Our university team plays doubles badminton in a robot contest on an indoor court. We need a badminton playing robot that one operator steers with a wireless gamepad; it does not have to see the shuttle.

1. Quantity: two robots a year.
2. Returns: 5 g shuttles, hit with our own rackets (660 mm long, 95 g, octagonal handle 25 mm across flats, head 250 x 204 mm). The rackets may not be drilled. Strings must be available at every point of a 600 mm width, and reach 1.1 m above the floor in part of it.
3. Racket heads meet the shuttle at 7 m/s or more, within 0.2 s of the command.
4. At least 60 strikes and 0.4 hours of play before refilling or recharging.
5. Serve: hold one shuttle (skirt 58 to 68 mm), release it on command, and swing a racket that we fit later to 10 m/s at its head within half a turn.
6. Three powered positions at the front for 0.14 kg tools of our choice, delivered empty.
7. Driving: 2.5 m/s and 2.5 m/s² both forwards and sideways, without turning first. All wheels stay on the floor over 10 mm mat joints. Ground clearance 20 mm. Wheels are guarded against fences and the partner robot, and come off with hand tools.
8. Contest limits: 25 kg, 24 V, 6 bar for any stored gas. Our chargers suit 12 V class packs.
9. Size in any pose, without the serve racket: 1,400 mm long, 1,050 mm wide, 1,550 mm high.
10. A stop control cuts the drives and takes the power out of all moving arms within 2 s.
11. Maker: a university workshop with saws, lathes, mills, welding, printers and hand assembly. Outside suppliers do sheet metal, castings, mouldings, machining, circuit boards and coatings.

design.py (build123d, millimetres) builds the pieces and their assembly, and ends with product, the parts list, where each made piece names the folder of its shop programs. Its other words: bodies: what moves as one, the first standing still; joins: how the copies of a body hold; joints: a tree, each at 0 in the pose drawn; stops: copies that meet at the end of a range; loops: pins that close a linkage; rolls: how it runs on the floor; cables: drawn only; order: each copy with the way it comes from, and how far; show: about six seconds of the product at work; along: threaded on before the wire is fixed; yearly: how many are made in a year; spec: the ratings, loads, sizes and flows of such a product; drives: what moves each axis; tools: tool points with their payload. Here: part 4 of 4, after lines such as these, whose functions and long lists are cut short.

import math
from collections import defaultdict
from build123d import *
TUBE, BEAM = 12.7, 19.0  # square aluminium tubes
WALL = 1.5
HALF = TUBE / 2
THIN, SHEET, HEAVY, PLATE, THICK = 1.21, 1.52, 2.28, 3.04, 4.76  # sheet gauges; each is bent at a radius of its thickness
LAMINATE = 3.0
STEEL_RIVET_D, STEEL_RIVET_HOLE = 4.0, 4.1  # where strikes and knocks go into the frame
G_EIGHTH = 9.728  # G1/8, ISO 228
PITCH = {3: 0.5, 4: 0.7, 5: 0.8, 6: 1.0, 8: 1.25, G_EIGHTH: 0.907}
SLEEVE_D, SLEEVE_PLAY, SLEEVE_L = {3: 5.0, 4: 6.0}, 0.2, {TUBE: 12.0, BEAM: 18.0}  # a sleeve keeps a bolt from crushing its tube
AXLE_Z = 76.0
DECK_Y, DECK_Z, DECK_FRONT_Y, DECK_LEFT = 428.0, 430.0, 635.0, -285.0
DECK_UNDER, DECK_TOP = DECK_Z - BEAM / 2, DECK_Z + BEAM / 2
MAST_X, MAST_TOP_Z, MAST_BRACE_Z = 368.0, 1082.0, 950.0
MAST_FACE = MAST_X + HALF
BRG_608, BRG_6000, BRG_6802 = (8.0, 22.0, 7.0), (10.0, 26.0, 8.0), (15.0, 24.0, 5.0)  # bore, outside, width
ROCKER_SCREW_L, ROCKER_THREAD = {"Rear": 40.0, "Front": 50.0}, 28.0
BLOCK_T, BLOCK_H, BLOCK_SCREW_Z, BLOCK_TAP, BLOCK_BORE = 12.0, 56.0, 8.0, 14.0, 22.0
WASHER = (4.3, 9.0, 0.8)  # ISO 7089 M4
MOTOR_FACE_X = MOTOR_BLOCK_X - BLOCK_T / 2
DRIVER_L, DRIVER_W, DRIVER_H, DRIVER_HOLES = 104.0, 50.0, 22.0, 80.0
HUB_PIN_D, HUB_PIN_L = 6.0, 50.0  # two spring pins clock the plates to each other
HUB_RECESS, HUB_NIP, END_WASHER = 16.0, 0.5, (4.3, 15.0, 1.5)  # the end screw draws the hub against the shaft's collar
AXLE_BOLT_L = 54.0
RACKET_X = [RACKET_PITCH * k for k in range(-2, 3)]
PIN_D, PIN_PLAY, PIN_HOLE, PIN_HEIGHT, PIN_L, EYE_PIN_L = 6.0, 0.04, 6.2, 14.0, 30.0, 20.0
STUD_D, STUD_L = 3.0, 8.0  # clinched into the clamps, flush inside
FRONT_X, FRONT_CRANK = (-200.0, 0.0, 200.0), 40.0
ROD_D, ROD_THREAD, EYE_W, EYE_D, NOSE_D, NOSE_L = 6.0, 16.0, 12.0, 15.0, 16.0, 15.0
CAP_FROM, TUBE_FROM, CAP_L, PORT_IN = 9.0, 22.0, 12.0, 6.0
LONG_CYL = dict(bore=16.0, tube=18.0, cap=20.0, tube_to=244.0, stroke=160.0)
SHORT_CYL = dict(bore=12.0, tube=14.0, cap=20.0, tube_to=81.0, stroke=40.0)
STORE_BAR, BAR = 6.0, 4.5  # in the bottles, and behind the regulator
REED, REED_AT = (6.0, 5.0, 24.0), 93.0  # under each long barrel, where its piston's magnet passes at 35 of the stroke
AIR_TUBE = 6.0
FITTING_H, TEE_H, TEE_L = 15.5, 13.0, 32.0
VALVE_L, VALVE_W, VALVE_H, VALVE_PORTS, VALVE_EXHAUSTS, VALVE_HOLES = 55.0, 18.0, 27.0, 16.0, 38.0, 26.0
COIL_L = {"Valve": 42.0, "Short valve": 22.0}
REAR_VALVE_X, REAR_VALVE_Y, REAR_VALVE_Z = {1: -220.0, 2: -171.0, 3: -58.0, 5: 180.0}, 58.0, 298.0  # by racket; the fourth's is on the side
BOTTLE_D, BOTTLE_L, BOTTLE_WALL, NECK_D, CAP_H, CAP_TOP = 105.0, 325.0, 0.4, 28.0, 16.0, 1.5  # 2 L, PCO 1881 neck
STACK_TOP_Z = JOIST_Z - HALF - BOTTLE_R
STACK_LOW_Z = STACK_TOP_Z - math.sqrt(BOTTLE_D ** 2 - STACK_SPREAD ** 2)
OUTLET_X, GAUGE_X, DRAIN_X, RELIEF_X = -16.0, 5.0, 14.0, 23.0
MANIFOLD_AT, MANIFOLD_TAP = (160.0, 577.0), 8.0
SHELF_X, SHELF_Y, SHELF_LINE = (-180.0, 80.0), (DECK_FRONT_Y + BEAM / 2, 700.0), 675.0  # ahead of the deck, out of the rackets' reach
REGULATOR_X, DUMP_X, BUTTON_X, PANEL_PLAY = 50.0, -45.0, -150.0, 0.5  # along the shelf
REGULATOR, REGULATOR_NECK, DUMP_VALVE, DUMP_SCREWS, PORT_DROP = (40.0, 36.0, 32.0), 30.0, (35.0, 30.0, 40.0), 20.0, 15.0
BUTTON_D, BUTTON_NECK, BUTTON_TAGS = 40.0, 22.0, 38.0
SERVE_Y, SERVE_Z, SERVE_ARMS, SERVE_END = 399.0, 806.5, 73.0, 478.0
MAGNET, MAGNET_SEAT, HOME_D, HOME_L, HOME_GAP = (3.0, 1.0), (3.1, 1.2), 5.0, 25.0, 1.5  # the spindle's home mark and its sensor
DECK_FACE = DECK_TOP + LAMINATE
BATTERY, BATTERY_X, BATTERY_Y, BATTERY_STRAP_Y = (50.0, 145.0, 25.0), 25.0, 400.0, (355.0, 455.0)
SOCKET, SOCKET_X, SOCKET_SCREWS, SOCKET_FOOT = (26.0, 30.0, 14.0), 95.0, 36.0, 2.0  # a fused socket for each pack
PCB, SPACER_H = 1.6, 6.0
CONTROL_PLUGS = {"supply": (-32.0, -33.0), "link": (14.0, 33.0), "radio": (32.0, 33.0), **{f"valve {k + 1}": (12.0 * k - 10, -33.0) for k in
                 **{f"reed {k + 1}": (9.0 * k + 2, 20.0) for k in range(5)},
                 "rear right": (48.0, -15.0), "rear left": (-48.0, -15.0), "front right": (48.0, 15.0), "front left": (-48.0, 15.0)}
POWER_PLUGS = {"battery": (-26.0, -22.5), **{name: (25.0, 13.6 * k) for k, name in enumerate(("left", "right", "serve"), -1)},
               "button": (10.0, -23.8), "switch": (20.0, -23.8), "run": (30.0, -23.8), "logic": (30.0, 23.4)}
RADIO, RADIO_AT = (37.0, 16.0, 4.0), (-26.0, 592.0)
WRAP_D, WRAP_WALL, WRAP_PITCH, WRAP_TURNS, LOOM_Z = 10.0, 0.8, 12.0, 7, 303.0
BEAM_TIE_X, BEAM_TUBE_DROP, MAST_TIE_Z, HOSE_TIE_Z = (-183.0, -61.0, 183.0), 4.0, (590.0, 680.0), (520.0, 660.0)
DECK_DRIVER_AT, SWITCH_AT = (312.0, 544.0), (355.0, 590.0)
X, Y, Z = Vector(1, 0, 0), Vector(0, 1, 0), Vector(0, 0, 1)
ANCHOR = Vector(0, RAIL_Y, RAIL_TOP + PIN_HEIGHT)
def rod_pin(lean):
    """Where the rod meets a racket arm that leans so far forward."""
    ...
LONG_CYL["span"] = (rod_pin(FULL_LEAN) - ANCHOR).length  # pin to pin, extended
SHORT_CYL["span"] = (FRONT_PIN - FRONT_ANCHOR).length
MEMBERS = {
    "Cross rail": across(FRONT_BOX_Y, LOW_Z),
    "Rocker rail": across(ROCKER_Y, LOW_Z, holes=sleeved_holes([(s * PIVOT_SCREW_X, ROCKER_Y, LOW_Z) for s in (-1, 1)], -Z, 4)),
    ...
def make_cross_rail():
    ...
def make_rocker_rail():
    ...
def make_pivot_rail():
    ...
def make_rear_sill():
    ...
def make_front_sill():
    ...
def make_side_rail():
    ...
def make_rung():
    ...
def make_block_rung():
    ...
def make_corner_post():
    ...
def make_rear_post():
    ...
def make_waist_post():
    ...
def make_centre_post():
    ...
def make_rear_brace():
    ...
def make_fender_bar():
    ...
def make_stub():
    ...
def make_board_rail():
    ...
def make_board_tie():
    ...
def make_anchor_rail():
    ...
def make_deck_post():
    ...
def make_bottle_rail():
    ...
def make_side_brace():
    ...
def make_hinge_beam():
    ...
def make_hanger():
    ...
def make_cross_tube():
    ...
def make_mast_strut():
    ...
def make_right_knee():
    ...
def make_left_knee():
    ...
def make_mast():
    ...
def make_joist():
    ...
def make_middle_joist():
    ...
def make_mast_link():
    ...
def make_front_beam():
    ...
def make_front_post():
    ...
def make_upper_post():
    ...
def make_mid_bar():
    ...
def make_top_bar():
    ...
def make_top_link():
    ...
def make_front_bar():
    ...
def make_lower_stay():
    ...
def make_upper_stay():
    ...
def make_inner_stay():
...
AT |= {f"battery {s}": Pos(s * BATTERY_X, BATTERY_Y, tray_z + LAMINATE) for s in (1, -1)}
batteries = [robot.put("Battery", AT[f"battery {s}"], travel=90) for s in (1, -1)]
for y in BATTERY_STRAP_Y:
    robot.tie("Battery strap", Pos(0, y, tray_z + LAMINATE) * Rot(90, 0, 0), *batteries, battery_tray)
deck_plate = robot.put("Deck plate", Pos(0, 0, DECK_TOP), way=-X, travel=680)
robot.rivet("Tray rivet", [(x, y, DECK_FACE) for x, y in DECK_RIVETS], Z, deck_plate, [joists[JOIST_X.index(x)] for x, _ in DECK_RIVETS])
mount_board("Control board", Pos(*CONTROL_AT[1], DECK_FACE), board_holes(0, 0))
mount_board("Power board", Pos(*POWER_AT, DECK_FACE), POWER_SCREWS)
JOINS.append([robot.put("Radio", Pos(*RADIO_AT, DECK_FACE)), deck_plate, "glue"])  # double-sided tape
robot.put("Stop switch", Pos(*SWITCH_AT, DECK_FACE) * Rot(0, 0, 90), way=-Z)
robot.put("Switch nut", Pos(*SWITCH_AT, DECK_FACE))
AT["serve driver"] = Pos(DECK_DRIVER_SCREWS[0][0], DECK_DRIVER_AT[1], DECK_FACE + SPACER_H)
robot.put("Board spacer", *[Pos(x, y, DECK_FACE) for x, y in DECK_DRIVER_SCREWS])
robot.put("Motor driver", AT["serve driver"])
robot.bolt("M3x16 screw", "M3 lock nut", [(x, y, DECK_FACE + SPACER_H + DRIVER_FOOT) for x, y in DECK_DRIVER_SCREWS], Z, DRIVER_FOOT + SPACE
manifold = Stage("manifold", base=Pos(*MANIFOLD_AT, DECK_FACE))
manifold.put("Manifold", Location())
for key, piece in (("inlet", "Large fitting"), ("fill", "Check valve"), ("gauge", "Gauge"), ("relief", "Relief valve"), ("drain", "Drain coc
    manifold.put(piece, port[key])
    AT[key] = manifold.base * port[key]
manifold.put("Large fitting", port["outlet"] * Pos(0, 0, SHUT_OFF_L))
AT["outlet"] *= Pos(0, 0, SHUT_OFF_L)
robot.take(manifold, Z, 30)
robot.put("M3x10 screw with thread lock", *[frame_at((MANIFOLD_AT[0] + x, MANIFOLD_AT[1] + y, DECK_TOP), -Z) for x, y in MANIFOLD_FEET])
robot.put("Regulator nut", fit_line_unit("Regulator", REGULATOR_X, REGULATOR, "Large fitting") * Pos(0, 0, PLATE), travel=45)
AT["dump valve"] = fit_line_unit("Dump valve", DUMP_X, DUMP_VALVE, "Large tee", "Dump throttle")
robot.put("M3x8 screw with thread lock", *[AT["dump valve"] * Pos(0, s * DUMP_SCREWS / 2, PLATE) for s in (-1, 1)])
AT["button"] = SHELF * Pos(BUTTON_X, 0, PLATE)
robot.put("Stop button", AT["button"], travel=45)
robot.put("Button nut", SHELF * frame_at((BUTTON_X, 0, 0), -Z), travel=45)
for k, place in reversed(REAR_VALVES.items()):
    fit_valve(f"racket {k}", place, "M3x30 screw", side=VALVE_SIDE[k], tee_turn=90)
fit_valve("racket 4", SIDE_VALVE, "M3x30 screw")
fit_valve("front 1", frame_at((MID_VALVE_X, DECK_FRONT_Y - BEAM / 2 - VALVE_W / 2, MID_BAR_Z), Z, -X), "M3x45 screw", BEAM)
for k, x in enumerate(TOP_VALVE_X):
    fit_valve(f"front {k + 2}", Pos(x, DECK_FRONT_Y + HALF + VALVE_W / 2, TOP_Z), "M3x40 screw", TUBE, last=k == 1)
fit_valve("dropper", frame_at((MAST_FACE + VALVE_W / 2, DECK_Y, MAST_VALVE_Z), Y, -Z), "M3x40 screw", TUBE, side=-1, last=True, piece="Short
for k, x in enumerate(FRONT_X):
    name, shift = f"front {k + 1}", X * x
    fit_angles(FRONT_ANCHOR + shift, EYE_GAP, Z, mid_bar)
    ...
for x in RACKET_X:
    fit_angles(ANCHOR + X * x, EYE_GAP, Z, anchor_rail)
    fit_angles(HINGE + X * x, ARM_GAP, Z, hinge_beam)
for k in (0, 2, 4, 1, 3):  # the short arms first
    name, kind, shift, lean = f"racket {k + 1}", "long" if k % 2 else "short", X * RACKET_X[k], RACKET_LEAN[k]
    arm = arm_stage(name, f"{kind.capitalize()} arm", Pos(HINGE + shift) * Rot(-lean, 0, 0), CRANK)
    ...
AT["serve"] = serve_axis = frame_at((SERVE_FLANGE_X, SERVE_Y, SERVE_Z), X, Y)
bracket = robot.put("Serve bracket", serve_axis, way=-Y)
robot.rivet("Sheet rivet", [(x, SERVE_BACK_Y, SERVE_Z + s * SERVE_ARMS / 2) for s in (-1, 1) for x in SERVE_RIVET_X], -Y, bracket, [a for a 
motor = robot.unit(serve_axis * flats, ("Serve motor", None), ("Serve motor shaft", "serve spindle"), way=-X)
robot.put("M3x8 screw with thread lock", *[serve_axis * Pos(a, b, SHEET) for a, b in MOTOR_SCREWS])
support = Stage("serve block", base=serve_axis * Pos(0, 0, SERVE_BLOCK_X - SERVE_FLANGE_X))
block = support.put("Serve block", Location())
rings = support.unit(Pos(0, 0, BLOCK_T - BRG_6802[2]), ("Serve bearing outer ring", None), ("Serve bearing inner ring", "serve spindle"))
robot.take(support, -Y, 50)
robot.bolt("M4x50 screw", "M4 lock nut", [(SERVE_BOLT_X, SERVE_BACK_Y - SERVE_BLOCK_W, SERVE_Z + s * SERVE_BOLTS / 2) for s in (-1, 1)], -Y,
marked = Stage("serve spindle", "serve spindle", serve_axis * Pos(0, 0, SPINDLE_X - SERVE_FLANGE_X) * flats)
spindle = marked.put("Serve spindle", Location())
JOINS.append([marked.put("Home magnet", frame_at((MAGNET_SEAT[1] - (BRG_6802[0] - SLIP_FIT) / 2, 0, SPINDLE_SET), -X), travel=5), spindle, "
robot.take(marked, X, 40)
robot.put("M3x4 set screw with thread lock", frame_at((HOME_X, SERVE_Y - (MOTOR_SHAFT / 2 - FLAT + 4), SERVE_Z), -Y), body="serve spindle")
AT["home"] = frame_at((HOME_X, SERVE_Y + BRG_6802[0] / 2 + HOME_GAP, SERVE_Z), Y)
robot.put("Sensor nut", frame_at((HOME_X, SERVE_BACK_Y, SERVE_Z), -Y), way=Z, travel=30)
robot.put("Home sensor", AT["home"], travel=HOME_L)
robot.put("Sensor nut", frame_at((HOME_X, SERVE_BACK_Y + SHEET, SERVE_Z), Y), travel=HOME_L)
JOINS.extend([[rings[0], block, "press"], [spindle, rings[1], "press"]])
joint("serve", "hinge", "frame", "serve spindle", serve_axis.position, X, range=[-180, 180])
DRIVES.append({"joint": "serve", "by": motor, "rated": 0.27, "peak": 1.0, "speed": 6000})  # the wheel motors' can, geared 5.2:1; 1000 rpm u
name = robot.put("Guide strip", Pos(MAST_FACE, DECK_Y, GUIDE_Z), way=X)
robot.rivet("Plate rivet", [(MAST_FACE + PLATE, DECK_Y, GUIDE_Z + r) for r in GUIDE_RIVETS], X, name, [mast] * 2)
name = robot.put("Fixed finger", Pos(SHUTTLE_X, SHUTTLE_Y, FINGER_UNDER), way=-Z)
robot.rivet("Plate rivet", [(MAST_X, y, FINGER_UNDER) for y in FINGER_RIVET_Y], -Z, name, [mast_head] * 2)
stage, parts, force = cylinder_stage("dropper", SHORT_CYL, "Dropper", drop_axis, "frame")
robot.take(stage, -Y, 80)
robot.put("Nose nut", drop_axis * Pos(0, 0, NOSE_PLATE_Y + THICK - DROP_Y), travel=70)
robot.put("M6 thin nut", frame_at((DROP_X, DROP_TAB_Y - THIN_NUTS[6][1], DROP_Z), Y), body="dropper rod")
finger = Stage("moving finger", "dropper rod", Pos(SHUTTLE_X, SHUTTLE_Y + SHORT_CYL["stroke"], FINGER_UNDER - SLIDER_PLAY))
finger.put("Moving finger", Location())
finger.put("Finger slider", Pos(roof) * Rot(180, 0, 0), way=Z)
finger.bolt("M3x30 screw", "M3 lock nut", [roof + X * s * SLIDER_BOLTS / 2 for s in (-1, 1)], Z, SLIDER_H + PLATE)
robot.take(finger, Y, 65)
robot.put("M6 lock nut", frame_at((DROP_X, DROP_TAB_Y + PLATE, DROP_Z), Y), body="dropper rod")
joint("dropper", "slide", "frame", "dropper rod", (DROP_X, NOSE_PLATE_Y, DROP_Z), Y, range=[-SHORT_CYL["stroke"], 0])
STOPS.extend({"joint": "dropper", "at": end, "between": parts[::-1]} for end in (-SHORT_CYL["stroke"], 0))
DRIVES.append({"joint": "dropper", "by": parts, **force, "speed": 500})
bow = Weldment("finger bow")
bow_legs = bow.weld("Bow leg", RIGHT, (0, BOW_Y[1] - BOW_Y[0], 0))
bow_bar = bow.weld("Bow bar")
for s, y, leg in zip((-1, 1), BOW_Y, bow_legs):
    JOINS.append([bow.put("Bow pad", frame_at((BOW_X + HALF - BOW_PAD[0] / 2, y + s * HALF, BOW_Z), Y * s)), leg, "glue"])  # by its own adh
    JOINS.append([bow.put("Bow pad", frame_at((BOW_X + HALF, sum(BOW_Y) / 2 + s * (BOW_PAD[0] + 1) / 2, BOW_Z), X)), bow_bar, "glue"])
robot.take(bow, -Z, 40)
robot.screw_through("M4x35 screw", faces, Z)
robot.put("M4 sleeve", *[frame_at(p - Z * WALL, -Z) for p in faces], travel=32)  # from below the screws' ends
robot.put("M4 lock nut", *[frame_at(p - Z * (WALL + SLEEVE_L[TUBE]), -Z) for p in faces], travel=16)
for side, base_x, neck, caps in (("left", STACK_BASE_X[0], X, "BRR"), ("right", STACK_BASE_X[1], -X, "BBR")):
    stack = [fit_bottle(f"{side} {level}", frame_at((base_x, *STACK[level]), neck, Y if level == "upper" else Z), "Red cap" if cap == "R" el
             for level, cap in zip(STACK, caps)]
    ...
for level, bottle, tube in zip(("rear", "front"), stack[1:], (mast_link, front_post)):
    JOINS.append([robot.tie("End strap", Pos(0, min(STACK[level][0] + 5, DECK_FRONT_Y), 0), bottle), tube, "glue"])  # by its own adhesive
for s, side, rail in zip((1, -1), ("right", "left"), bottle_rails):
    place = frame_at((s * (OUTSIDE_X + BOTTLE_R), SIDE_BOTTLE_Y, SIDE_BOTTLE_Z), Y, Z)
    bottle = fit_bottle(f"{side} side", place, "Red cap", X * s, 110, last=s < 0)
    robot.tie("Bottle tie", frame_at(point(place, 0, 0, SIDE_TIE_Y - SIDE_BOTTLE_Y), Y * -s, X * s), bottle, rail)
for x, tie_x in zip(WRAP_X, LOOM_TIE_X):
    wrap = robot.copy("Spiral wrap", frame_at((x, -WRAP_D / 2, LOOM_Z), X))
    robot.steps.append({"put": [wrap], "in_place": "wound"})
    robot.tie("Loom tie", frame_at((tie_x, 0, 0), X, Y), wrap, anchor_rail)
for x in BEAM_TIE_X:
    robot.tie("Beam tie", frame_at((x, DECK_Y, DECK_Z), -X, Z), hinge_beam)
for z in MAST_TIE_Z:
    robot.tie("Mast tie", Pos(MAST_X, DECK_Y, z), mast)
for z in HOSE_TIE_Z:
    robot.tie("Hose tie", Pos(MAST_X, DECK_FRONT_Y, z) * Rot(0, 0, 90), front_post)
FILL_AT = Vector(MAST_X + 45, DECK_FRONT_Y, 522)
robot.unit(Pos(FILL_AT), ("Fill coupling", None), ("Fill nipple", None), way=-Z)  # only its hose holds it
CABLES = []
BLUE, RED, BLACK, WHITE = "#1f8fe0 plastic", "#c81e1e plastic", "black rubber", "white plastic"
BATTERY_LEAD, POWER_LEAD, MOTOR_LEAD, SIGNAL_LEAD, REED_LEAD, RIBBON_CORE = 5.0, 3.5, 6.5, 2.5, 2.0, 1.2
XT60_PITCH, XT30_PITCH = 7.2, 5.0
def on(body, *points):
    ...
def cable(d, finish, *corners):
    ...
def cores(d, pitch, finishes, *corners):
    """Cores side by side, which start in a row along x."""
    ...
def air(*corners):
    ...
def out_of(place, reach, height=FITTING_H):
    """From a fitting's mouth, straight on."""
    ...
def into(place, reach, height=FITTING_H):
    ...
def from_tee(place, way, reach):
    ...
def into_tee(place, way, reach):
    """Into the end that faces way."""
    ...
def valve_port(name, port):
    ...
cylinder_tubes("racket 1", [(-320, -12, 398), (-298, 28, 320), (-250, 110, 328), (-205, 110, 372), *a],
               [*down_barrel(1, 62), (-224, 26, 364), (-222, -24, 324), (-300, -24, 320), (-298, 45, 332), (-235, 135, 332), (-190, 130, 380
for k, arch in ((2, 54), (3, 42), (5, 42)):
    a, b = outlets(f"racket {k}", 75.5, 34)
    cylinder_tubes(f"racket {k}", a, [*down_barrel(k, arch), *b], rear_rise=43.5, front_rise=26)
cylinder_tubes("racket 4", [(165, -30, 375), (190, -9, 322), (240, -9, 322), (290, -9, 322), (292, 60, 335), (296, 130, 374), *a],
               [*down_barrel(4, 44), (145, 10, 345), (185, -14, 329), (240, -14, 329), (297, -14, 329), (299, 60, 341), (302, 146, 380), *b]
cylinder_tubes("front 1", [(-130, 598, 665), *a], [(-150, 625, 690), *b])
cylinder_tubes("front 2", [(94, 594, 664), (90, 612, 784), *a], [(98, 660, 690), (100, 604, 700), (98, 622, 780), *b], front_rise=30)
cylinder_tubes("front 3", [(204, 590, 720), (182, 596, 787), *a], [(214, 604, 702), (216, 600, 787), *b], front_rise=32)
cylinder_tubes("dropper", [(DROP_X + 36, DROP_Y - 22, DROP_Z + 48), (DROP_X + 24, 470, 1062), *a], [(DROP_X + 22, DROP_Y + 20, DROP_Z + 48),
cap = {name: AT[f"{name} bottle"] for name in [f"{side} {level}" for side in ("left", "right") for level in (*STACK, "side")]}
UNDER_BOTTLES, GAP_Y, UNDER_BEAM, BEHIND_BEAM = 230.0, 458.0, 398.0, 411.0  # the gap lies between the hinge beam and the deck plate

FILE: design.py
cable(AIR_TUBE, BLACK, *out_of(AT["fill"], 30, CHECK_L), (238, GAP_Y, 455), (232, GAP_Y, UNDER_BEAM), (215, 398, 372), (300, 398, 356), (360, 400, 368), (398, 402, 378), (396, 590, 392),
      (MAST_FACE + 8, DECK_FRONT_Y, 448), *[(MAST_FACE + LYING, DECK_FRONT_Y, z) for z in (500, *HOSE_TIE_Z, 680)], (MAST_FACE + 5, 612, 752), (FILL_AT.X + 3, 646, 756), FILL_AT + Z * 60, FILL_AT - Z * 14)
air(*out_of(cap["left side"], 22), (-331, 440, UNDER_BOTTLES), *into_tee(cap["left rear"], -Z, 50))
for side in ("left", "right"):
    for level, way in (("rear", -Y), ("front", Y)):
        air(*from_tee(cap[f"{side} {level}"], Z, STACK_TOP_Z - STACK_LOW_Z - TEE_L / 2), from_tee(cap[f"{side} upper"], way, 0)[0])
air(*from_tee(cap["left front"], -Z, 22), (-5, 600, 220), (57, 600, 220), *into_tee(cap["right front"], -Z, 22))
air(*from_tee(cap["right rear"], -Z, 50), (290, 456, UNDER_BOTTLES), *into_tee(cap["right side"], -Z, 50))
air(*from_tee(cap["right side"], Z, 60), (290, 448, 404), (95, GAP_Y, UNDER_BEAM), (92, GAP_Y, 468), (68, 520, 468), *into(AT["inlet"], 30))

inlet = {name: valve_port(name, "P") for name in [*(f"racket {k + 1}" for k in range(5)), *(f"front {k + 1}" for k in range(3)), "dropper"]}
LINE_Z = DECK_UNDER - PORT_DROP
air(*out_of(AT["outlet"], 37), (MANIFOLD_AT[0] + OUTLET_X, SHELF_LINE, LINE_Z), out_of(AT["regulator in"], 0)[0])
air(out_of(AT["regulator out"], 0)[0], out_of(AT["dump valve in"], 0)[0])
air(*from_tee(AT["dump valve out"], -Y, 28), (26, 604, 408), (26, 470, 408), (30, 385, 406), (255, 290, 312), *into_tee(inlet["racket 4"], Y, 50))
air(*from_tee(inlet["racket 4"], -Y, 40), *into_tee(inlet["racket 5"], X, 55))
for first, second in ((5, 3), (3, 2), (2, 1)):
    air(from_tee(inlet[f"racket {first}"], -X, 0)[0], from_tee(inlet[f"racket {second}"], X, 0)[0])
air(*from_tee(inlet["racket 1"], -X, 26), (-256, 285, 312), *[(x, DECK_Y - BEAM / 2 - LYING, DECK_Z - BEAM_TUBE_DROP) for x in (-256, -200, *BEAM_TIE_X, 200)],
    (260, BEHIND_BEAM, 390), (386, 414, 388), (386, 416, 460), *[(MAST_X, DECK_Y - HALF - LYING, z) for z in (565, *MAST_TIE_Z, 700)], (380, 416, 780), (380, 424, SERVE_Z), (380, 416, 833), (378, 414, 925), (381, 372, 950), *into(inlet["dropper"], 25))
air(*from_tee(AT["dump valve out"], Y, 28), (-72, 718, 500), (16, 660, 540), *into_tee(inlet["front 1"], X, 55))
air(*from_tee(inlet["front 1"], -X, 35), (-105, 570, 565), (-90, 590, 640), (-60, 640, 695), *into_tee(inlet["front 2"], -X, 60))
air(*from_tee(inlet["front 2"], X, 50), (135, 650, 668), *into(inlet["front 3"], 30))


# ---------------------------------------------------------------- wires
def plug(board, name, rise):
    """From a plug's pads, straight up through its body."""
    x, y = (POWER_PLUGS if "Power" in board else CONTROL_PLUGS)[name]
    return [point(AT[board], x, y, z) for z in (0, rise / 2, rise)]


def socket(driver, end, across, reach):
    """Into the socket strip at a driver's rear (-1) or front (1) end."""
    middle = point(AT[f"{driver} driver"], -(BLOCK_T + DRIVER_W) / 2, 0, DRIVER_H / 2 + 1) + X * across
    return on("rocker" if "rear" in driver else "frame", *(middle + Y * end * (DRIVER_L / 2 - 3 + r) for r in (reach, 0)))


def coil(name, reach):
    return [point(valve_port(name, "body"), VALVE_L / 2 + valve_port(name, "coil") / 2 + 9 + r, 0, 17) for r in (reach, 0)]


def battery(side, reach):
    return [point(AT[f"battery {side}"], 0, -BATTERY[1] / 2 - r, BATTERY[2] / 2) for r in (reach, 0)]


def power(*corners):
    cores(POWER_LEAD, XT30_PITCH, (RED, BLACK), *corners)


def main_pair(*corners):
    cores(BATTERY_LEAD, XT60_PITCH, (RED, BLACK), *corners)


def ribbon(*corners):
    cores(RIBBON_CORE, RIBBON_CORE + 0.07, [WHITE] * 3, *corners)


def lead(finish, *corners):
    cable(SIGNAL_LEAD, finish, *corners)


REAR_POWER, DECK_POWER, REAR_CONTROL, DECK_CONTROL = "Power board 1", "Power board 2", "Control board 1", "Control board 2"
for s in (1, -1):
    main_pair(*battery(s, 36)[::-1], *[point(AT[f"socket {s}"], 0, -SOCKET[1] / 2 + 2 - r, SOCKET[2] / 2) for r in (25, 0)])
main_pair(*plug(REAR_POWER, "battery", 44), (-44, -44, 66), (-120, -16, 78), (-222, -18, 92), (-234, -14, 130), (-250, 60, 168), (-252, 205, 172), (-130, 280, 140), *into(AT["socket -1"], 50, SOCKET[2]))
main_pair(*plug(DECK_POWER, "battery", 48), (48, 512, 498), (48, GAP_Y, 498), (48, GAP_Y, 388), (16, BEHIND_BEAM - 5, 380), (14, BEHIND_BEAM - 3, 200), *into(AT["socket 1"], 60, SOCKET[2]))
power(*plug(REAR_POWER, "left", 62), (-100, -60, 100), (-160, -34, 100), (-199, -30, 132), *socket("rear left", -1, 0, 18))
power(*plug(REAR_POWER, "right", 40), (100, -40, 96), (160, -30, 100), (199, -28, 132), *socket("rear right", -1, 0, 18))
power(*plug(DECK_POWER, "left", 70), (-65, 480, 500), (-250, GAP_Y + 14, 458), (-252, GAP_Y - 6, UNDER_BEAM), (-252, 400, 370), (-254, 408, 140), *socket("front left", -1, 0, 70))
power(*plug(DECK_POWER, "right", 48), (80, 522, 500), (76, GAP_Y, 490), (74, GAP_Y, UNDER_BEAM - 6), (76, BEHIND_BEAM - 5, 383), (80, BEHIND_BEAM, 180), *socket("front right", -1, 0, 70))
power(*plug(DECK_POWER, "serve", 44), (110, 552, 490), (225, 556, 486), (270, 612, 476), *socket("serve", 1, 0, 24))
lead(RED, *plug(REAR_POWER, "logic", 24), (29, -30, 200), (22, 60, 200), *plug(REAR_CONTROL, "supply", 30)[::-1])
lead(RED, *plug(DECK_POWER, "logic", 28), (-30, 548, 478), (-70, 492, 470), (-130, 492, 470), *plug(DECK_CONTROL, "supply", 24)[::-1])

tags = Vector(*SWITCH_AT, DECK_FACE - SWITCH_TAGS + 2) + Y * 5
lead(BLACK, tags, tags + Y * 21, (345, 617, 442), (220, 617, 442), (100, 617, 442), (70, 596, 462), (70, 534, 482), *plug(DECK_POWER, "switch", 34)[::-1])
tags = point(AT["button"], 0, 0, -BUTTON_TAGS)
lead(BLACK, tags, tags - Z * 14, (BUTTON_X, 619, 385), (BUTTON_X, 617, 462), (-40, 590, 484), (10, 540, 486), *plug(DECK_POWER, "button", 34)[::-1])
lead(BLACK, *plug(DECK_POWER, "run", 24), (62, GAP_Y, 470), (62, GAP_Y, 392), (36, BEHIND_BEAM - 3, 384), (32, BEHIND_BEAM, 220), (72, 215, 186), (66, -28, 183), (62, -30, 122), *plug(REAR_POWER, "run", 26)[::-1])
lead(WHITE, *plug(REAR_CONTROL, "link", 34), (-16, BEHIND_BEAM, 230), (-30, BEHIND_BEAM, 392), (-55, GAP_Y, UNDER_BEAM), (-55, GAP_Y, 484), *plug(DECK_CONTROL, "link", 34)[::-1])
radio = Vector(RADIO_AT[0] - RADIO[0] / 2, RADIO_AT[1], DECK_FACE + RADIO[2] / 2)
lead(WHITE, *plug(DECK_CONTROL, "radio", 24), (-72, RADIO_AT[1], 474), radio - X * 25, radio)

for corner, (s, y, _) in CORNERS.items():
    back = Vector(s * (MOTOR_FACE_X - MOTOR_L), y, AXLE_Z)
    if "rear" in corner:
        cable(MOTOR_LEAD, BLACK, *on("rocker", back, back - X * s * 30, (s * 88, 124, 78), (s * 135, 135, 118), (s * 145, 186, 120)), *socket(corner, 1, -s * 10, 44))
        ribbon(*plug(REAR_CONTROL, corner, 30), (s * 140, 150, 177), (s * 208, 195, 158), *socket(corner, 1, s * 10, 30))
    else:
        cable(MOTOR_LEAD, BLACK, back, back - X * s * 30, (s * 88, 636, 78), (s * 130, 626, 120), (s * 140, 574, 120), *socket(corner, -1, -s * 12, 44))
        ribbon(*plug(REAR_CONTROL, corner, 30), (s * 130, 250, 160), (s * 240, 400, 100), *socket(corner, -1, s * 12, 90))
MAST_LEAD_X, MAST_LEAD_Y = MAST_FACE + SIGNAL_LEAD / 2 + 0.2, SIGNAL_LEAD / 2 + 0.2
back = point(AT["serve"], 0, 0, -MOTOR_L)
cable(MOTOR_LEAD, "#b9b6ac plastic", back, back - X * 26, (312, 405, 740), (335, BEHIND_BEAM, 600), (315, 445, 490), *socket("serve", -1, 6, 30))
back = point(AT["home"], 0, 0, HOME_L)
lead(BLACK, back, back + Y * 18, (430, 452, 750), (382, 438, 738), *[(MAST_LEAD_X, DECK_Y + MAST_LEAD_Y, z) for z in (700, *MAST_TIE_Z[::-1], 565)], (382, 438, 530), (350, 450, 486), *socket("serve", -1, 15, 24))
ribbon(*plug(DECK_CONTROL, "rear right", 26), (-20, 496, 456), (160, 492, 462), (255, 476, 466), (296, 468, 470), *socket("serve", -1, -10, 24))

for k, (leave, dy, dz) in {5: (182, 1, -1), 3: (-22, 1, 1), 2: (-138, -1, -1), 1: (-200, -1, 1)}.items():  # through the wrap, then under the rail
    x, lane = REAR_VALVE_X[k], Vector(0, dy, dz) * 1.4
    loom = [Vector(p) + lane + X * (dy + 2 * dz) * 1.3 for p in ((190, 110, 205), (296, 45, 280), (300, -WRAP_D / 2, 290))] + [Vector(at, -WRAP_D / 2, LOOM_Z) + lane for at in (284, 270, leave)]
    lead(WHITE, *plug(REAR_CONTROL, f"valve {k}", 36), *loom, loom[-1] - X * 8, (leave - 22, -3, 290), (x - 20, 35, 288), (x - 20, 135, 300), *coil(f"racket {k}", 20))
lead(WHITE, *plug(REAR_CONTROL, "valve 4", 36), (200, 225, 230), (250, 240, 300), *coil("racket 4", 22))
lead(RED, *plug(DECK_CONTROL, "valve 1", 30), (-150, 606, 520), *coil("front 1", 25))
for k, (x, top) in {2: (254, [(128, 622, 745)]), 3: (258, [])}.items():
    lead(RED, *plug(DECK_CONTROL, f"valve {k}", 42), (100, 612, 492), (x, 620, 496), (x, 620, 745), *top, *coil(f"front {k}", 24))
lead(WHITE, *plug(DECK_CONTROL, "valve 4", 30), (-80, 499, 480), (100, 498, 480), (280, 512, 508), (384, 442, 470), (381, 427, 530),
     *[(MAST_LEAD_X, DECK_Y - MAST_LEAD_Y, z) for z in (565, *MAST_TIE_Z, 700)], (379, 430, 745), (380, 445, 760), (380, 445, 880), *coil("dropper", 25))
lead(RED, *plug(DECK_CONTROL, "valve 5", 50), (-66, 640, 492), (DUMP_X, 742, 470), *[point(AT["dump valve"], 0, DUMP_VALVE[1] / 2 + DUMP_COIL + r, -PORT_DROP) for r in (20, 0)])
for k, x in enumerate(RACKET_X, 1):
    base = AT[f"racket {k} cylinder"]["body"]
    under = on(f"racket {k} barrel", *[point(base, 0, -(LONG_CYL["tube"] + REED[1]) / 2, z) for z in (REED_AT, REED_AT - 40)])
    cable(REED_LEAD, BLACK, *under, (x, 38, 300), (x, 38, 250), (x / 4 + 20, 140, 225), *plug(REAR_CONTROL, f"reed {k}", 50)[::-1])


def copies(piece, shape):
    return [place * shape for place in PLACES[piece]]


if __name__ == "__main__":
    assembly = Compound(children=[
        *copies("Cross rail", make_cross_rail()),  # Cross rail
        *copies("Rocker rail", make_rocker_rail()),  # Rocker rail
        *copies("Pivot rail", make_pivot_rail()),  # Pivot rail
        *copies("Rear sill", make_rear_sill()),  # Rear sill
        *copies("Front sill", make_front_sill()),  # Front sill
        *copies("Side rail", make_side_rail()),  # Side rail
        *copies("Rung", make_rung()),  # Rung
        *copies("Block rung", make_block_rung()),  # Block rung
        *copies("Corner post", make_corner_post()),  # Corner post
        *copies("Rear post", make_rear_post()),  # Rear post
        *copies("Waist post", make_waist_post()),  # Waist post
        *copies("Centre post", make_centre_post()),  # Centre post
        *copies("Rear brace", make_rear_brace()),  # Rear brace
        *copies("Fender bar", make_fender_bar()),  # Fender bar
        *copies("Stub", make_stub()),  # Stub
        *copies("Board rail", make_board_rail()),  # Board rail
        *copies("Board tie", make_board_tie()),  # Board tie
        *copies("Anchor rail", make_anchor_rail()),  # Anchor rail
        *copies("Deck post", make_deck_post()),  # Deck post
        *copies("Bottle rail", make_bottle_rail()),  # Bottle rail
        *copies("Side brace", make_side_brace()),  # Side brace
        *copies("Hinge beam", make_hinge_beam()),  # Hinge beam
        *copies("Hanger", make_hanger()),  # Hanger
        *copies("Cross tube", make_cross_tube()),  # Cross tube
        *copies("Mast strut", make_mast_strut()),  # Mast strut
        *copies("Right knee", make_right_knee()),  # Right knee
        *copies("Left knee", make_left_knee()),  # Left knee
        *copies("Mast", make_mast()),  # Mast
        *copies("Joist", make_joist()),  # Joist
        *copies("Middle joist", make_middle_joist()),  # Middle joist
        *copies("Mast link", make_mast_link()),  # Mast link
        *copies("Front beam", make_front_beam()),  # Front beam
        *copies("Front post", make_front_post()),  # Front post
        *copies("Upper post", make_upper_post()),  # Upper post
        *copies("Mid bar", make_mid_bar()),  # Mid bar
        *copies("Top bar", make_top_bar()),  # Top bar
        *copies("Top link", make_top_link()),  # Top link
        *copies("Front bar", make_front_bar()),  # Front bar
        *copies("Lower stay", make_lower_stay()),  # Lower stay
        *copies("Upper stay", make_upper_stay()),  # Upper stay
        *copies("Inner stay", make_inner_stay()),  # Inner stay
        *copies("Mast brace", make_mast_brace()),  # Mast brace
        *copies("Serve arm", make_serve_arm()),  # Serve arm
        *copies("Mast head", make_mast_head()),  # Mast head
        *copies("Bow leg", make_bow_leg()),  # Bow leg
        *copies("Bow bar", make_bow_bar()),  # Bow bar
        *copies("Wheel rail", make_wheel_rail()),  # Wheel rail
        *copies("Tray strip", make_tray_strip()),  # Tray strip
        *copies("Valve plate", make_valve_plate()),  # Valve plate
        *copies("Nose plate", make_nose_plate()),  # Nose plate
        *copies("Front shelf", make_front_shelf()),  # Front shelf
        *copies("Rear right guard", make_rear_right_guard()),  # Rear right guard
        *copies("Rear left guard", make_rear_left_guard()),  # Rear left guard
        *copies("Front right guard", make_front_right_guard()),  # Front right guard
        *copies("Front left guard", make_front_left_guard()),  # Front left guard
        *copies("Pivot housing", make_pivot_housing()),  # Pivot housing

        *copies("Pivot block", make_pivot_block()),  # Pivot block
        *copies("Rear pivot spacer", make_rear_pivot_spacer()),  # Rear pivot spacer
        *copies("Front pivot spacer", make_front_pivot_spacer()),  # Front pivot spacer
        *copies("Bearing block", make_bearing_block()),  # Bearing block
        *copies("Motor block", make_motor_block()),  # Motor block
        *copies("Wheel shaft", make_wheel_shaft()),  # Wheel shaft
        *copies("Wheel hub", make_wheel_hub()),  # Wheel hub
        *copies("Right hand wheel plate", make_right_hand_wheel_plate()),  # Right hand wheel plate
        *copies("Left hand wheel plate", make_left_hand_wheel_plate()),  # Left hand wheel plate
        *copies("Pivot angle", make_pivot_angle()),  # Pivot angle
        *copies("Short arm", make_short_arm()),  # Short arm
        *copies("Long arm", make_long_arm()),  # Long arm
        *copies("Front arm", make_front_arm()),  # Front arm
        *copies("Arm bush", make_arm_bush()),  # Arm bush
        *copies("Clevis", make_clevis()),  # Clevis
        *copies("Wide clamp", make_wide_clamp()),  # Wide clamp
        *copies("Narrow clamp", make_narrow_clamp()),  # Narrow clamp
        *copies("Serve bracket", make_serve_bracket()),  # Serve bracket
        *copies("Serve block", make_serve_block()),  # Serve block
        *copies("Serve spindle", make_serve_spindle()),  # Serve spindle
        *copies("Fixed finger", make_fixed_finger()),  # Fixed finger
        *copies("Moving finger", make_moving_finger()),  # Moving finger
        *copies("Finger slider", make_finger_slider()),  # Finger slider
        *copies("Guide strip", make_guide_strip()),  # Guide strip
        *copies("Manifold", make_manifold()),  # Manifold
        *copies("Deck plate", make_deck_plate()),  # Deck plate
        *copies("Board tray", make_board_tray()),  # Board tray
        *copies("Battery tray", make_battery_tray()),  # Battery tray
        *copies("Control board", make_control_board()),  # Control board
        *copies("Power board", make_power_board()),  # Power board
        *copies("M3x10 screw", cap_screw(3, 10)),  # M3x10 screw
        *copies("M3x12 screw", cap_screw(3, 12)),  # M3x12 screw
        *copies("M3x16 screw", cap_screw(3, 16)),  # M3x16 screw
        *copies("M3x30 screw", cap_screw(3, 30)),  # M3x30 screw
        *copies("M3x40 screw", cap_screw(3, 40)),  # M3x40 screw
        *copies("M3x45 screw", cap_screw(3, 45)),  # M3x45 screw
        *copies("M4x12 screw", cap_screw(4, 12)),  # M4x12 screw
        *copies("M4x25 screw", cap_screw(4, 25)),  # M4x25 screw
        *copies("M4x30 screw", cap_screw(4, 30)),  # M4x30 screw
        *copies("M4x35 screw", cap_screw(4, 35)),  # M4x35 screw
        *copies("M4x50 screw", cap_screw(4, 50)),  # M4x50 screw
        *copies("M5x60 screw", cap_screw(5, 60)),  # M5x60 screw
        *copies("M3x4 set screw with thread lock", set_screw(3, 4)),  # M3x4 set screw with thread lock
        *copies("M3 lock nut", lock_nut(3)),  # M3 lock nut
        *copies("M4 lock nut", lock_nut(4)),  # M4 lock nut
        *copies("M5 lock nut", lock_nut(5)),  # M5 lock nut
        *copies("M6 lock nut", lock_nut(6)),  # M6 lock nut
        *copies("M5 thin nut", thin_nut(5)),  # M5 thin nut
        *copies("M6 thin nut", thin_nut(6)),  # M6 thin nut
        *copies("Nose nut", thin_nut(16)),  # Nose nut
        *copies("Regulator nut", thin_nut(REGULATOR_NECK)),  # Regulator nut
        *copies("Button nut", thin_nut(BUTTON_NECK)),  # Button nut
        *copies("Sensor nut", thin_nut(HOME_D, FINE_NUT_H)),  # Sensor nut
        *copies("M3x8 screw with thread lock", cap_screw(3, 8)),  # M3x8 screw with thread lock
        *copies("M3x10 screw with thread lock", cap_screw(3, 10)),  # M3x10 screw with thread lock
        *copies("M4x12 screw with thread lock", cap_screw(4, 12)),  # M4x12 screw with thread lock
        *copies("M4x25 screw with thread lock", cap_screw(4, 25)),  # M4x25 screw with thread lock
        *copies("Short sleeve", sleeve(3.2, SLEEVE_D[3], SLEEVE_L[TUBE])),  # Short sleeve
        *copies("Long sleeve", sleeve(3.2, SLEEVE_D[3], SLEEVE_L[BEAM])),  # Long sleeve
        *copies("M4 sleeve", sleeve(4.3, SLEEVE_D[4], SLEEVE_L[TUBE])),  # M4 sleeve
        *copies("M4 washer", sleeve(*WASHER)),  # M4 washer
        *copies("End washer", sleeve(*END_WASHER)),  # End washer
        *copies("Shaft clip", make_shaft_clip()),  # Shaft clip
        *copies("Key", make_key()),  # Key
        *copies("Coupling", make_coupling()),  # Coupling
        *copies("Spring pin", sleeve(HUB_PIN_D - 2.4, HUB_PIN_D, HUB_PIN_L)),  # Spring pin
        *copies("Hub plug", make_hub_plug()),  # Hub plug
        *copies("Roller axle", cap_screw(3, AXLE_BOLT_L)),  # Roller axle
        *copies("Arm pin", shoulder_screw(6, PIN_L, PIN_PLAY)),  # Arm pin
        *copies("Eye pin", shoulder_screw(6, EYE_PIN_L, PIN_PLAY)),  # Eye pin
        *copies("Rear rocker screw with thread lock", rocker_screw(ROCKER_SCREW_L["Rear"])),  # Rear rocker screw with thread lock
        *copies("Front rocker screw with thread lock", rocker_screw(ROCKER_SCREW_L["Front"])),  # Front rocker screw with thread lock
        *copies("Clamp stud", plain_pin(STUD_D, STUD_L)),  # Clamp stud
        *copies("Sheet rivet", blind_rivet(SHEET + WALL)),  # Sheet rivet
        *copies("Heavy rivet", blind_rivet(HEAVY + WALL, STEEL_RIVET_D)),  # Heavy rivet
        *copies("Guard rivet", blind_rivet(PLATE + WALL, STEEL_RIVET_D)),  # Guard rivet
        *copies("Plate rivet", blind_rivet(PLATE + WALL)),  # Plate rivet
        *copies("Tray rivet", blind_rivet(LAMINATE + WALL)),  # Tray rivet
        *copies("Board spacer", sleeve(3.2, 6, SPACER_H)),  # Board spacer
        *copies("Wheel bearing inner ring", inner_ring(BRG_6000)),  # Wheel bearing inner ring
        *copies("Wheel bearing outer ring", outer_ring(BRG_6000)),  # Wheel bearing outer ring
        *copies("Pivot bearing inner ring", inner_ring(BRG_608)),  # Pivot bearing inner ring
        *copies("Pivot bearing outer ring", outer_ring(BRG_608)),  # Pivot bearing outer ring
        *copies("Serve bearing inner ring", inner_ring(BRG_6802)),  # Serve bearing inner ring
        *copies("Serve bearing outer ring", outer_ring(BRG_6802)),  # Serve bearing outer ring
        *copies("Rocker buffer", make_buffer()),  # Rocker buffer
        *copies("Bow pad", make_bow_pad()),  # Bow pad
        *copies("Roller", make_roller()),  # Roller
        *copies("Wheel motor", make_gearmotor()),  # Wheel motor
        *copies("Wheel motor shaft", make_gearmotor_shaft()),  # Wheel motor shaft
        *copies("Serve motor", make_gearmotor()),  # Serve motor
        *copies("Serve motor shaft", make_gearmotor_shaft()),  # Serve motor shaft
        *copies("Motor driver", make_motor_driver()),  # Motor driver
        *copies("Battery", make_battery()),  # Battery
        *copies("Battery socket", make_battery_socket()),  # Battery socket
        *copies("Stop button", make_stop_button()),  # Stop button
        *copies("Stop switch", make_stop_switch()),  # Stop switch
        *copies("Switch nut", thin_nut(6)),  # Switch nut
        *copies("Radio", make_radio()),  # Radio
        *copies("Reed switch", make_reed_switch()),  # Reed switch
        *copies("Home sensor", plain_pin(HOME_D, HOME_L)),  # Home sensor
        *copies("Home magnet", plain_pin(*MAGNET)),  # Home magnet
        *copies("Long cylinder", cylinder_barrel(LONG_CYL)),  # Long cylinder
        *copies("Long piston rod", cylinder_rod(LONG_CYL)),  # Long piston rod
        *copies("Short cylinder", cylinder_barrel(SHORT_CYL)),  # Short cylinder
        *copies("Short piston rod", cylinder_rod(SHORT_CYL)),  # Short piston rod
        *copies("Dropper cylinder", cylinder_barrel(SHORT_CYL)),  # Dropper cylinder
        *copies("Dropper piston rod", cylinder_rod(SHORT_CYL)),  # Dropper piston rod
        *copies("Fitting", fitting(5)),  # Fitting
        *copies("Large fitting", fitting(G_EIGHTH)),  # Large fitting
        *copies("Tee", tee(5)),  # Tee
        *copies("Large tee", tee(G_EIGHTH)),  # Large tee
        *copies("Valve", solenoid_valve(COIL_L["Valve"])),  # Valve
        *copies("Short valve", solenoid_valve(COIL_L["Short valve"])),  # Short valve
        *copies("Exhaust throttle", make_exhaust_throttle()),  # Exhaust throttle
        *copies("Gauge", make_gauge()),  # Gauge
        *copies("Relief valve", make_relief_valve()),  # Relief valve
        *copies("Shut off valve", make_shut_off_valve()),  # Shut off valve
        *copies("Drain cock", make_drain_cock()),  # Drain cock
        *copies("Regulator", make_regulator()),  # Regulator
        *copies("Dump valve", make_dump_valve()),  # Dump valve
        *copies("Dump throttle", make_dump_throttle()),  # Dump throttle
        *copies("Check valve", make_check_valve()),  # Check valve
        *copies("Fill coupling", make_fill_coupling()),  # Fill coupling
        *copies("Fill nipple", make_fill_nipple()),  # Fill nipple
        *copies("Bottle", make_bottle()),  # Bottle
        *copies("Red cap", make_bottle_cap()),  # Red cap
        *copies("Blue cap", make_bottle_cap()),  # Blue cap
        *copies("Bottle strap", make_bottle_strap()),  # Bottle strap
        *copies("End strap", make_end_strap()),  # End strap
        *copies("Bottle tie", make_bottle_tie()),  # Bottle tie
        *copies("Battery strap", make_battery_strap()),  # Battery strap
        *copies("Tube tie", make_tube_tie()),  # Tube tie
        *copies("Spiral wrap", make_spiral_wrap()),  # Spiral wrap
        *copies("Loom tie", make_loom_tie()),  # Loom tie
        *copies("Beam tie", frame_tie(BEAM, drop=BEAM_TUBE_DROP)),  # Beam tie
        *copies("Mast tie", frame_tie(TUBE, SIGNAL_LEAD + 0.4)),  # Mast tie
        *copies("Hose tie", frame_tie(TUBE)),  # Hose tie
        *copies("Racket grip", make_racket_grip()),  # Racket grip
        *copies("Racket shaft", make_racket_shaft()),  # Racket shaft
        *copies("White racket shaft", make_racket_shaft()),  # White racket shaft
        *copies("Racket head", make_racket_head()),  # Racket head
        *copies("Black racket head", make_racket_head()),  # Black racket head
        *copies("Racket strings", make_racket_strings()),  # Racket strings
    ])


# ================================================================ product
def made(name, material, finish):
    return {name: {"folder": name.lower().replace(" ", "_"), "material": material, "finish": finish}}


def thread(male, d, start, end, pitch=None):
    return {"male": male, "d": d, "pitch": pitch or PITCH[d], "from": xyz(Vector(start)), "to": xyz(Vector(end))}


def bought(what, finish, material, grams, *threads, **more):
    return {"bought": what, "finish": finish, "material": material, "grams": grams, **({"threads": list(threads)} if threads else {}), **more}


def shoulder_bought(d, length, grams):
    _, _, _, m, tail = SHOULDER[d]
    return bought(f"shoulder screw ISO 7379 {d} x {length:g}, M{m}", "blackened steel", "steel", grams, thread(True, m, (0, 0, -length), (0, 0, -length - tail)))


def gearmotor(name, ratio, rpm):
    what = f"DC gear motor 36 mm, 12 V 50 W, {ratio}:1, {rpm} rpm, with encoder and suppression capacitors"
    holes = [thread(False, 3, (x, y, 0), (x, y, -MOTOR_TAP)) for x, y in MOTOR_SCREWS]
    return {name: bought(what, "#2a2624 paint", "steel", 430, *holes), f"{name} shaft": bought(what, "steel", "steel", 20)}


def air_cylinder(name, cyl, grams, by_nose=False):
    ends = "magnetic piston, adjustable end cushions" if cyl is LONG_CYL else "rubber bumpers" if by_nose else "adjustable end cushions"
    what = f"double-acting round air cylinder with ISO 6432 ends and an extended rod, bore {cyl['bore']:g}, stroke {cyl['stroke']:g}, at {BAR:g} bar, {ends}"
    nose, tip = cyl["tube_to"] + CAP_L, rod_tip(cyl)
    threads = [thread(False, 5, (0, PORT_SEAT, z), (0, PORT_SEAT - 5, z)) for z in cylinder_ports(cyl)] + [thread(True, NOSE_D, (0, 0, nose), (0, 0, nose + NOSE_L), 1.5)] * by_nose
    return {f"{name} cylinder": bought(what, "stainless steel", "stainless steel", grams[0], *threads),
            f"{name} piston rod": bought(what, "chrome", "stainless steel", grams[1], thread(True, 6, (0, 0, tip - ROD_THREAD), (0, 0, tip)))}


STEM, LARGE_STEM = (thread(True, d, (0, 0, 0), (0, 0, -length)) for d, (length, _, _) in STEMS.items())
VALVE_THREADS = [thread(False, 5, mouth, Vector(mouth) + into * PORT_TAP[5]) for mouth, into in VALVE_PORT_LIST]
LINE_THREADS = {body: [thread(False, G_EIGHTH, mouth, mouth + into * PORT_TAP[G_EIGHTH]) for mouth, into in line_ports(body)] for body in (REGULATOR, DUMP_VALVE)}
CAP_THREAD = thread(False, NECK_D, (0, 0, -CAP_H), (0, 0, -CAP_TOP), 2.7)
RACKET = "badminton racket 660 mm, strung, 95 g"
NYLON, PHENOLIC = "#eee5bd plastic", "#4a2e20 plastic"
SCREWS = [(3, 10), (3, 12), (3, 16), (3, 30), (3, 40), (3, 45), (4, 12), (4, 25), (4, 30), (4, 35), (4, 50), (5, 60)]
MATERIALS = [
    ("aluminium 6063-T6", "aluminium", [*MEMBERS, "Tray strip"]),
    ("aluminium 5052-H32", "aluminium", ["Valve plate", "Nose plate", "Front shelf"]),
    ("aluminium 6061-T6", "aluminium", ["Pivot housing", "Pivot block", "Rear pivot spacer", "Front pivot spacer", "Wheel hub", "Serve spindle", "Manifold"]),
    ("stainless steel 304", "stainless steel", ["Rear right guard", "Rear left guard", "Front right guard", "Front left guard", "Pivot angle", "Short arm", "Long arm", "Front arm",
                                                "Clevis", "Wide clamp", "Narrow clamp", "Serve bracket", "Fixed finger", "Moving finger", "Guide strip"]),
    ("aluminium 5052-H32", "#55554c paint", ["Right hand wheel plate", "Left hand wheel plate"]),
    ("stainless steel 303", "stainless steel", ["Wheel shaft"]),
    ("phosphor bronze", "bronze", ["Arm bush"]),
    ("PA6", NYLON, ["Bearing block", "Motor block", "Serve block", "Finger slider"]),
    ("phenolic laminate", PHENOLIC, ["Deck plate", "Board tray", "Battery tray"]),
    ("FR4", "green", ["Control board"]),
    ("FR4", "black", ["Power board"]),
]
PIECES = {key: value for material, finish, names in MATERIALS for name in names for key, value in made(name, material, finish).items()}
PIECES |= {f"M{d}x{length} screw": {"bought": f"ISO4762 M{d}x{length}"} for d, length in SCREWS}
PIECES |= {f"{size} screw with thread lock": {"bought": f"ISO4762 {size}"} for size in ("M3x8", "M3x10", "M4x12", "M4x25")}
PIECES |= {f"{end} rocker screw with thread lock": bought(f"part-threaded socket cap screw M8 x {length:g}, 12.9", "blackened steel", "steel", round(7 + 0.35 * length),
                                                          thread(True, 8, (0, 0, ROCKER_THREAD - length), (0, 0, -length))) for end, length in ROCKER_SCREW_L.items()}
PIECES |= {f"M{d} lock nut": {"bought": f"ISO10511 M{d}"} for d in NUTS}
PIECES |= {f"M{d} thin nut": {"bought": f"ISO4035 M{d}"} for d in (5, 6)}
PIECES |= {f"{name} bearing {ring} ring": {"bought": f"BEARING {size}"} for name, size in (("Wheel", 6000), ("Pivot", 608), ("Serve", 6802)) for ring in ("inner", "outer")}
PIECES |= gearmotor("Wheel motor", 19, 400) | gearmotor("Serve motor", 5.2, 1400)
PIECES |= air_cylinder("Long", LONG_CYL, (115, 75)) | air_cylinder("Short", SHORT_CYL, (60, 25)) | air_cylinder("Dropper", SHORT_CYL, (60, 25), by_nose=True)
PIECES |= {
    "Nose nut": bought("cylinder nose nut M16 x 1.5", "zinc steel", "steel", 8, thread(False, NOSE_D, (0, 0, 0), (0, 0, THIN_NUTS[16][1]), 1.5)),
    "Short sleeve": bought("aluminium spacer 3.2 x 5 x 12", "aluminium", "aluminium", 0.4),
    "Long sleeve": bought("aluminium spacer 3.2 x 5 x 18", "aluminium", "aluminium", 0.6),
    "M4 sleeve": bought("aluminium spacer 4.3 x 6 x 12", "aluminium", "aluminium", 0.45),
    "M3x4 set screw with thread lock": {"bought": "ISO4026 M3x4"},
    "M4 washer": {"bought": "ISO7089 M4"},
    "End washer": bought("large washer 4.3 x 15 x 1.5", "zinc steel", "steel", 1.9),
    "Shaft clip": {"bought": "DIN6799 8"},
    "Key": bought("parallel key DIN 6885 A 3 x 3 x 14", "steel", "steel", 0.9),
    "Coupling": bought("flexible jaw coupling 25 x 30 with clamp hubs, bores 8 and 10, 5 N m", "aluminium", "aluminium", 30),
    "Spring pin": bought("spring pin ISO 8752 6 x 50", "blackened steel", "spring steel", 6.5),
    "Hub plug": bought("ribbed push-in plug for a 16 mm hole", "#8d8a80 plastic", "PE", 0.7),
    "Roller axle": bought("mecanum roller axle bolt M3 x 54, plain shank", "zinc steel", "steel", 3.4, thread(True, 3, (0, 0, 8 - AXLE_BOLT_L), (0, 0, -AXLE_BOLT_L))),
    "Roller": bought("mecanum roller 18 x 44, rubber on a nylon sleeve", "black rubber", "rubber", 11),
    "Arm pin": shoulder_bought(6, PIN_L, 10),
    "Eye pin": shoulder_bought(6, EYE_PIN_L, 8),
    "Clamp stud": {"bought": "STUD M3x8", "finish": "stainless steel", "material": "hardened stainless steel 410"},  # the type for stainless sheet, to 92 HRB
    "Sheet rivet": bought("blind rivet ISO 15977 3.2 x 6", "aluminium", "aluminium", 0.2, set=True),
    **{f"{kind} rivet": bought("blind rivet ISO 15977 3.2 x 8", "aluminium", "aluminium", 0.25, set=True) for kind in ("Plate", "Tray")},  # one rivet, set to two grips
    "Heavy rivet": bought("stainless blind rivet ISO 15983 4 x 8", "stainless steel", "stainless steel", 1.0, set=True),
    "Guard rivet": bought("stainless blind rivet ISO 15983 4 x 10", "stainless steel", "stainless steel", 1.1, set=True),
    "Board spacer": bought("nylon spacer 3.2 x 6 x 6", "white plastic", "PA6", 0.15),
    "Rocker buffer": bought("self-adhesive rubber buffer 10 x 15", "black rubber", "rubber", 1.4),
    "Bow pad": bought("self-adhesive foam rubber strip 20 x 15, 107 long", "black rubber", "rubber", 4),
    "Motor driver": bought("brushed DC servo driver 6 to 24 V, limited to 16 A, serial bus, encoder and home inputs, in an aluminium case", "#a9adb5 paint", "aluminium", 95),
    "Battery": bought("lithium-polymer battery 11.1 V 5 Ah 25C with protection board, thermistor and XT60 lead", "#23407a plastic", "plastic", 390),
    "Battery socket": bought("bolt-down fuse holder with XT60 socket and 50 A fuse", "black plastic", "plastic", 22),
    "Stop button": bought("latching emergency stop button 22 mm, 40 mm mushroom, turn to release, one NC contact 5 A", "#c8281e plastic", "plastic", 45, thread(True, BUTTON_NECK, (0, 0, 0), (0, 0, -14), 1.0)),
    "Button nut": bought("panel nut M22 x 1", "zinc steel", "steel", 4, thread(False, BUTTON_NECK, (0, 0, 0), (0, 0, THIN_NUTS[BUTTON_NECK][1]), 1.0)),
    "Reed switch": bought("reed switch for round cylinders, 2 wires, 5 to 30 V", "black plastic", "plastic", 3),
    "Home sensor": bought("Hall proximity sensor M5 x 0.5, 5 V, 3 wires", "stainless steel", "stainless steel", 4, thread(True, HOME_D, (0, 0, 0), (0, 0, HOME_L), 0.5)),
    "Sensor nut": {"bought": "ISO4035 M5x0.5"},
    "Home magnet": {"bought": "MAGNET 3x1"},
    "Stop switch": bought("toggle switch 3 A as stop switch, bushing M6 x 0.75", "black plastic", "plastic", 5, thread(True, 6, (0, 0, -LAMINATE), (0, 0, 5), 0.75)),
    "Switch nut": {"bought": "ISO4035 M6x0.75"},
    "Radio": bought("Bluetooth serial receiver module 5 V for the gamepad", "#1c3fa8 plastic", "FR4", 4),
    "Fitting": bought("push-in fitting M5 to 6 mm tube, with sealing washer", "brass", "brass", 6, STEM),
    "Tee": bought("push-in swivel branch tee M5 to 6 mm tube, with sealing washer", "black plastic", "PBT", 8, thread(True, 5, (0, 0, 0), (0, 0, -TEE_STEM))),
    "Large fitting": bought("push-in fitting G1/8 to 6 mm tube, with sealing washer", "brass", "brass", 11, LARGE_STEM),
    "Large tee": bought("push-in swivel branch tee G1/8 to 6 mm tube, with sealing washer", "black plastic", "PBT", 14, LARGE_STEM),
    "Valve": bought("5/2 solenoid valve, M5 ports, 12 V 2.5 W, spring return", "#c9c9c4 paint", "aluminium", 105, *VALVE_THREADS),
    "Short valve": bought("5/2 solenoid valve, M5 ports, 12 V 1 W, spring return", "#c9c9c4 paint", "aluminium", 80, *VALVE_THREADS),
    "Exhaust throttle": bought("exhaust throttle silencer M5", "brass", "brass", 2, STEM),
    "Gauge": bought("pressure gauge 23 mm, 0 to 10 bar, M5", "chrome", "brass", 14, STEM),
    "Relief valve": bought("pressure relief valve M5, set to 6 bar", "brass", "brass", 9, STEM),
    "Shut off valve": bought("3/2 venting hand valve G1/8", "#b0281e plastic", "PBT", 30, LARGE_STEM, thread(False, G_EIGHTH, (0, 0, SHUT_OFF_L), (0, 0, SHUT_OFF_L - PORT_TAP[G_EIGHTH]))),
    "Drain cock": bought("drain cock M5", "brass", "brass", 7, STEM),
    "Regulator": bought("relieving pressure regulator G1/8 with gauge and locking knob, set to 4.5 bar", "black plastic", "plastic", 95, *LINE_THREADS[REGULATOR],
                        thread(True, REGULATOR_NECK, (0, 0, 0), (0, 0, 12), 1.5)),
    "Regulator nut": bought("panel nut M30 x 1.5", "black plastic", "plastic", 3, thread(False, REGULATOR_NECK, (0, 0, 0), (0, 0, THIN_NUTS[REGULATOR_NECK][1]), 1.5)),
    "Dump valve": bought("3/2 soft-start and dump solenoid valve G1/8, 12 V 2.5 W, vents when off", "#c9c9c4 paint", "aluminium", 170, *LINE_THREADS[DUMP_VALVE],
                         thread(False, G_EIGHTH, DUMP_EXHAUST, DUMP_EXHAUST + Z * PORT_TAP[G_EIGHTH]),
                         *[thread(False, 3, (0, s * DUMP_SCREWS / 2, 0), (0, s * DUMP_SCREWS / 2, -DUMP_TAP)) for s in (-1, 1)]),
    "Dump throttle": bought("exhaust throttle silencer G1/8 with locking needle, set to vent in 1 s", "brass", "brass", 12, LARGE_STEM),
    "Check valve": bought("check valve M5 to 6 mm tube", "brass", "brass", 11, STEM),
    "Fill coupling": bought("tyre pump coupling for 6 mm hose", "black plastic", "PBT", 5),
    "Fill nipple": bought("tyre pump coupling for 6 mm hose", "brass", "brass", 12),
    "Bottle": bought("soft drink bottle 2 L, PCO 1881 neck, as air tank at 6 bar", "clear", "PET", 48, thread(True, NECK_D, (0, 0, BOTTLE_L + CAP_TOP - CAP_H), (0, 0, BOTTLE_L), 2.7)),
    "Red cap": bought("bottle cap PCO 1881, red, with 5.2 mm port", "#c8281e plastic", "PP", 2.5, CAP_THREAD),
    "Blue cap": bought("bottle cap PCO 1881, blue, with 5.2 mm port", "#1c3fa8 plastic", "PP", 2.5, CAP_THREAD),
    "Bottle strap": bought("hook-and-loop strap 15 x 800", "black fabric", "fabric", 9),
    "End strap": bought("cloth adhesive tape 12 wide", "black fabric", "fabric", 2),
    "Battery strap": bought("hook-and-loop strap 15 x 400", "black fabric", "fabric", 4),
    "Bottle tie": bought("cable tie 4.8 x 430", "black plastic", "PA6", 2.5),
    "Tube tie": bought("cable tie 2.5 x 100", "white plastic", "PA6", 0.3),
    **{f"{kind} tie": bought("cable tie 2.5 x 140", "white plastic", "PA6", 0.4) for kind in ("Loom", "Beam", "Mast", "Hose")},
    "Spiral wrap": bought("spiral cable wrap 10 mm", "white plastic", "PE", 1.6),
    "Racket grip": bought(RACKET, "black rubber", "wood", 38),
    "Racket shaft": bought(RACKET, "black paint", "steel", 22),
    "White racket shaft": bought(RACKET, "white paint", "steel", 22),
    "Racket head": bought(RACKET, "white paint", "aluminium", 31),
    "Black racket head": bought(RACKET, "black paint", "aluminium", 31),
    "Racket strings": bought(RACKET, "white plastic", "PA6", 4),
}


def strokes(names, end):
    return {f"{name} stroke": AT[f"{name} travel"][end] for name in names}


def leaning(names, lean):
    """The strokes that bring these rackets to a lean."""
    return {f"{name} stroke": round(AT[f"{name} travel"][1] + (rod_pin(lean) - ANCHOR).length - LONG_CYL["span"], 1) for name in names}


RACKETS, FRONTS = [f"racket {k + 1}" for k in range(len(RACKET_X))], [f"front {k + 1}" for k in range(len(FRONT_X))]
product = {
    "name": "Badminton playing mobile robot on mecanum wheels",
    "yearly": 2,
    "pieces": PIECES,

    "bodies": BODIES,
    "joins": JOINS,
    "joints": JOINTS,
    "loops": LOOPS,
    "stops": STOPS,
    # A strike starts from 60 degrees back. At 41 back the reed switch on the barrel has the valve switched back, and the air brakes the arm, with up to 81 N.
    # The shuttle is met 30 back of upright: after 0.14 s at 8.6 m/s (long), or 0.10 s at 8.2 m/s (short). The arm turns round on air at 6 forward (long) or 3 back (short).
    # A time-out of 0.125 s (long) or 0.095 s (short) backs up the switch; with it, or with a slow valve, the arm still turns round by 16, short of the stroke's end at 27.
    # One exhaust throttle sets the strike's speed, the other the return of 1 s, which brings 0.2 J at most to the rear cushion.
    # A bare front arm runs its stroke in 0.1 s and brings 0.09 J to a cushion. With its payload, the valve is switched back after 0.075 s, and the air turns it round by level.
    # The regulator keeps the strikes alike: about 70 from a fill. The dump valve fills the lines at 0.5 bar a second, which lays the rackets back in 3 s.
    # Its throttle vents them in 1 s, no faster than the cylinders' rear chambers empty, so that an arm keeps its braking air if the run line opens during a strike.
    # The wheels' drivers ramp at 3 m/s2 at most; a wheel would lift at 4.4.
    "drives": DRIVES,
    "tools": TOOLS,
    "rolls": {"along": [0, 1, 0], "wheels": WHEELS},
    # Supply: two 11.1 V 5 Ah packs (12 V rails). Each plugs into a socket with a 50 A fuse beside their tray; a 6 mm2 pair runs on to its power board.
    # There each motor has a channel of its own: a 15 A fuse, a 16 A change-over relay, an XT30 plug and a 2.5 mm2 pair to its driver.
    # Rear rail, 8.4 A (32 A peak): both rear drivers. Deck rail, 15 A (50 A peak): both front drivers, the serve driver and the run line.
    # Run line, 2.5 A at most: from the deck rail through a 3 A fuse, the toggle switch and the stop button to all relays' coils and both control boards (two-core leads).
    # Opening it drops the relays, which cut the drivers off and short their supply through a resistor, so that the motors brake; the dump valve drops too, and vents all cylinders.
    # Once it is closed again, nothing moves until the gamepad's start button is pressed. The hand valve shuts the bottles off, and the drain cock empties them.
    # 5 V, 0.1 A: each controller's own regulator; that of control board 2 also feeds the gamepad's receiver by a four-core lead.
    # Each of the five motors: a driver that closes the loop on its encoder, limits it to 16 A and cuts out on a stall, by one lead with two 1.5 mm2 cores and the encoder's four.
    # The serve driver also reads the spindle's home sensor, by a three-core lead.
    # Drivers' serial bus (commands out, positions back, ground): ribbons, from control board 1 to the wheels' and from control board 2 to the serve's. A driver that hears nothing brakes.
    # Valve coils, 0.21 A at most, each on a MOSFET with a diode: five rackets from control board 1; three front arms, the dropper and the dump valve from control board 2.
    # The five reed switches: two-core leads to inputs of control board 1.
    # The control boards talk over a three-core serial link, crossed: pin 1 (TX) of each J11 to pin 2 (RX) of the other, pin 3 to pin 3.
    # They are alike, as are the power boards, so some plugs of each stay free.
    "cables": CABLES,
    "order": robot.steps,
    "show": [
        {"move": {"dropper": -SHORT_CYL["stroke"], **strokes(RACKETS + FRONTS, 0)}, "seconds": 1.2},
        {"move": {"dropper": 0, "serve": -150}, "seconds": 0.5},
        {"move": {"serve": 150}, "seconds": 0.4},
        {"move": {"roll": 400}, "seconds": 1.2},
        {"move": leaning(RACKETS[1::2], 6), "seconds": 0.35},
        {"move": leaning(RACKETS[::2], -3) | strokes(FRONTS, 1), "seconds": 0.35},
        {"move": {"roll": 0, "serve": 0, **strokes(RACKETS, 0)}, "seconds": 1.4},
        {"move": leaning(RACKETS[1::2], 6) | leaning(RACKETS[::2], -3), "seconds": 0.4},
    ],
    "spec": {
        "grams": 19600,
        "volts": 12,
        "run_hours": 0.4,
        "loads": [{"in": "Manifold-1", "bar": STORE_BAR}],
        "flows": [{"of": "air", "bar": STORE_BAR, "in": xyz(point(AT["inlet"], 0, 0, FITTING_H - 2)), "out": xyz(point(AT["outlet"], 0, 0, FITTING_H - 2)), "bore": 3.9}],
    },
}
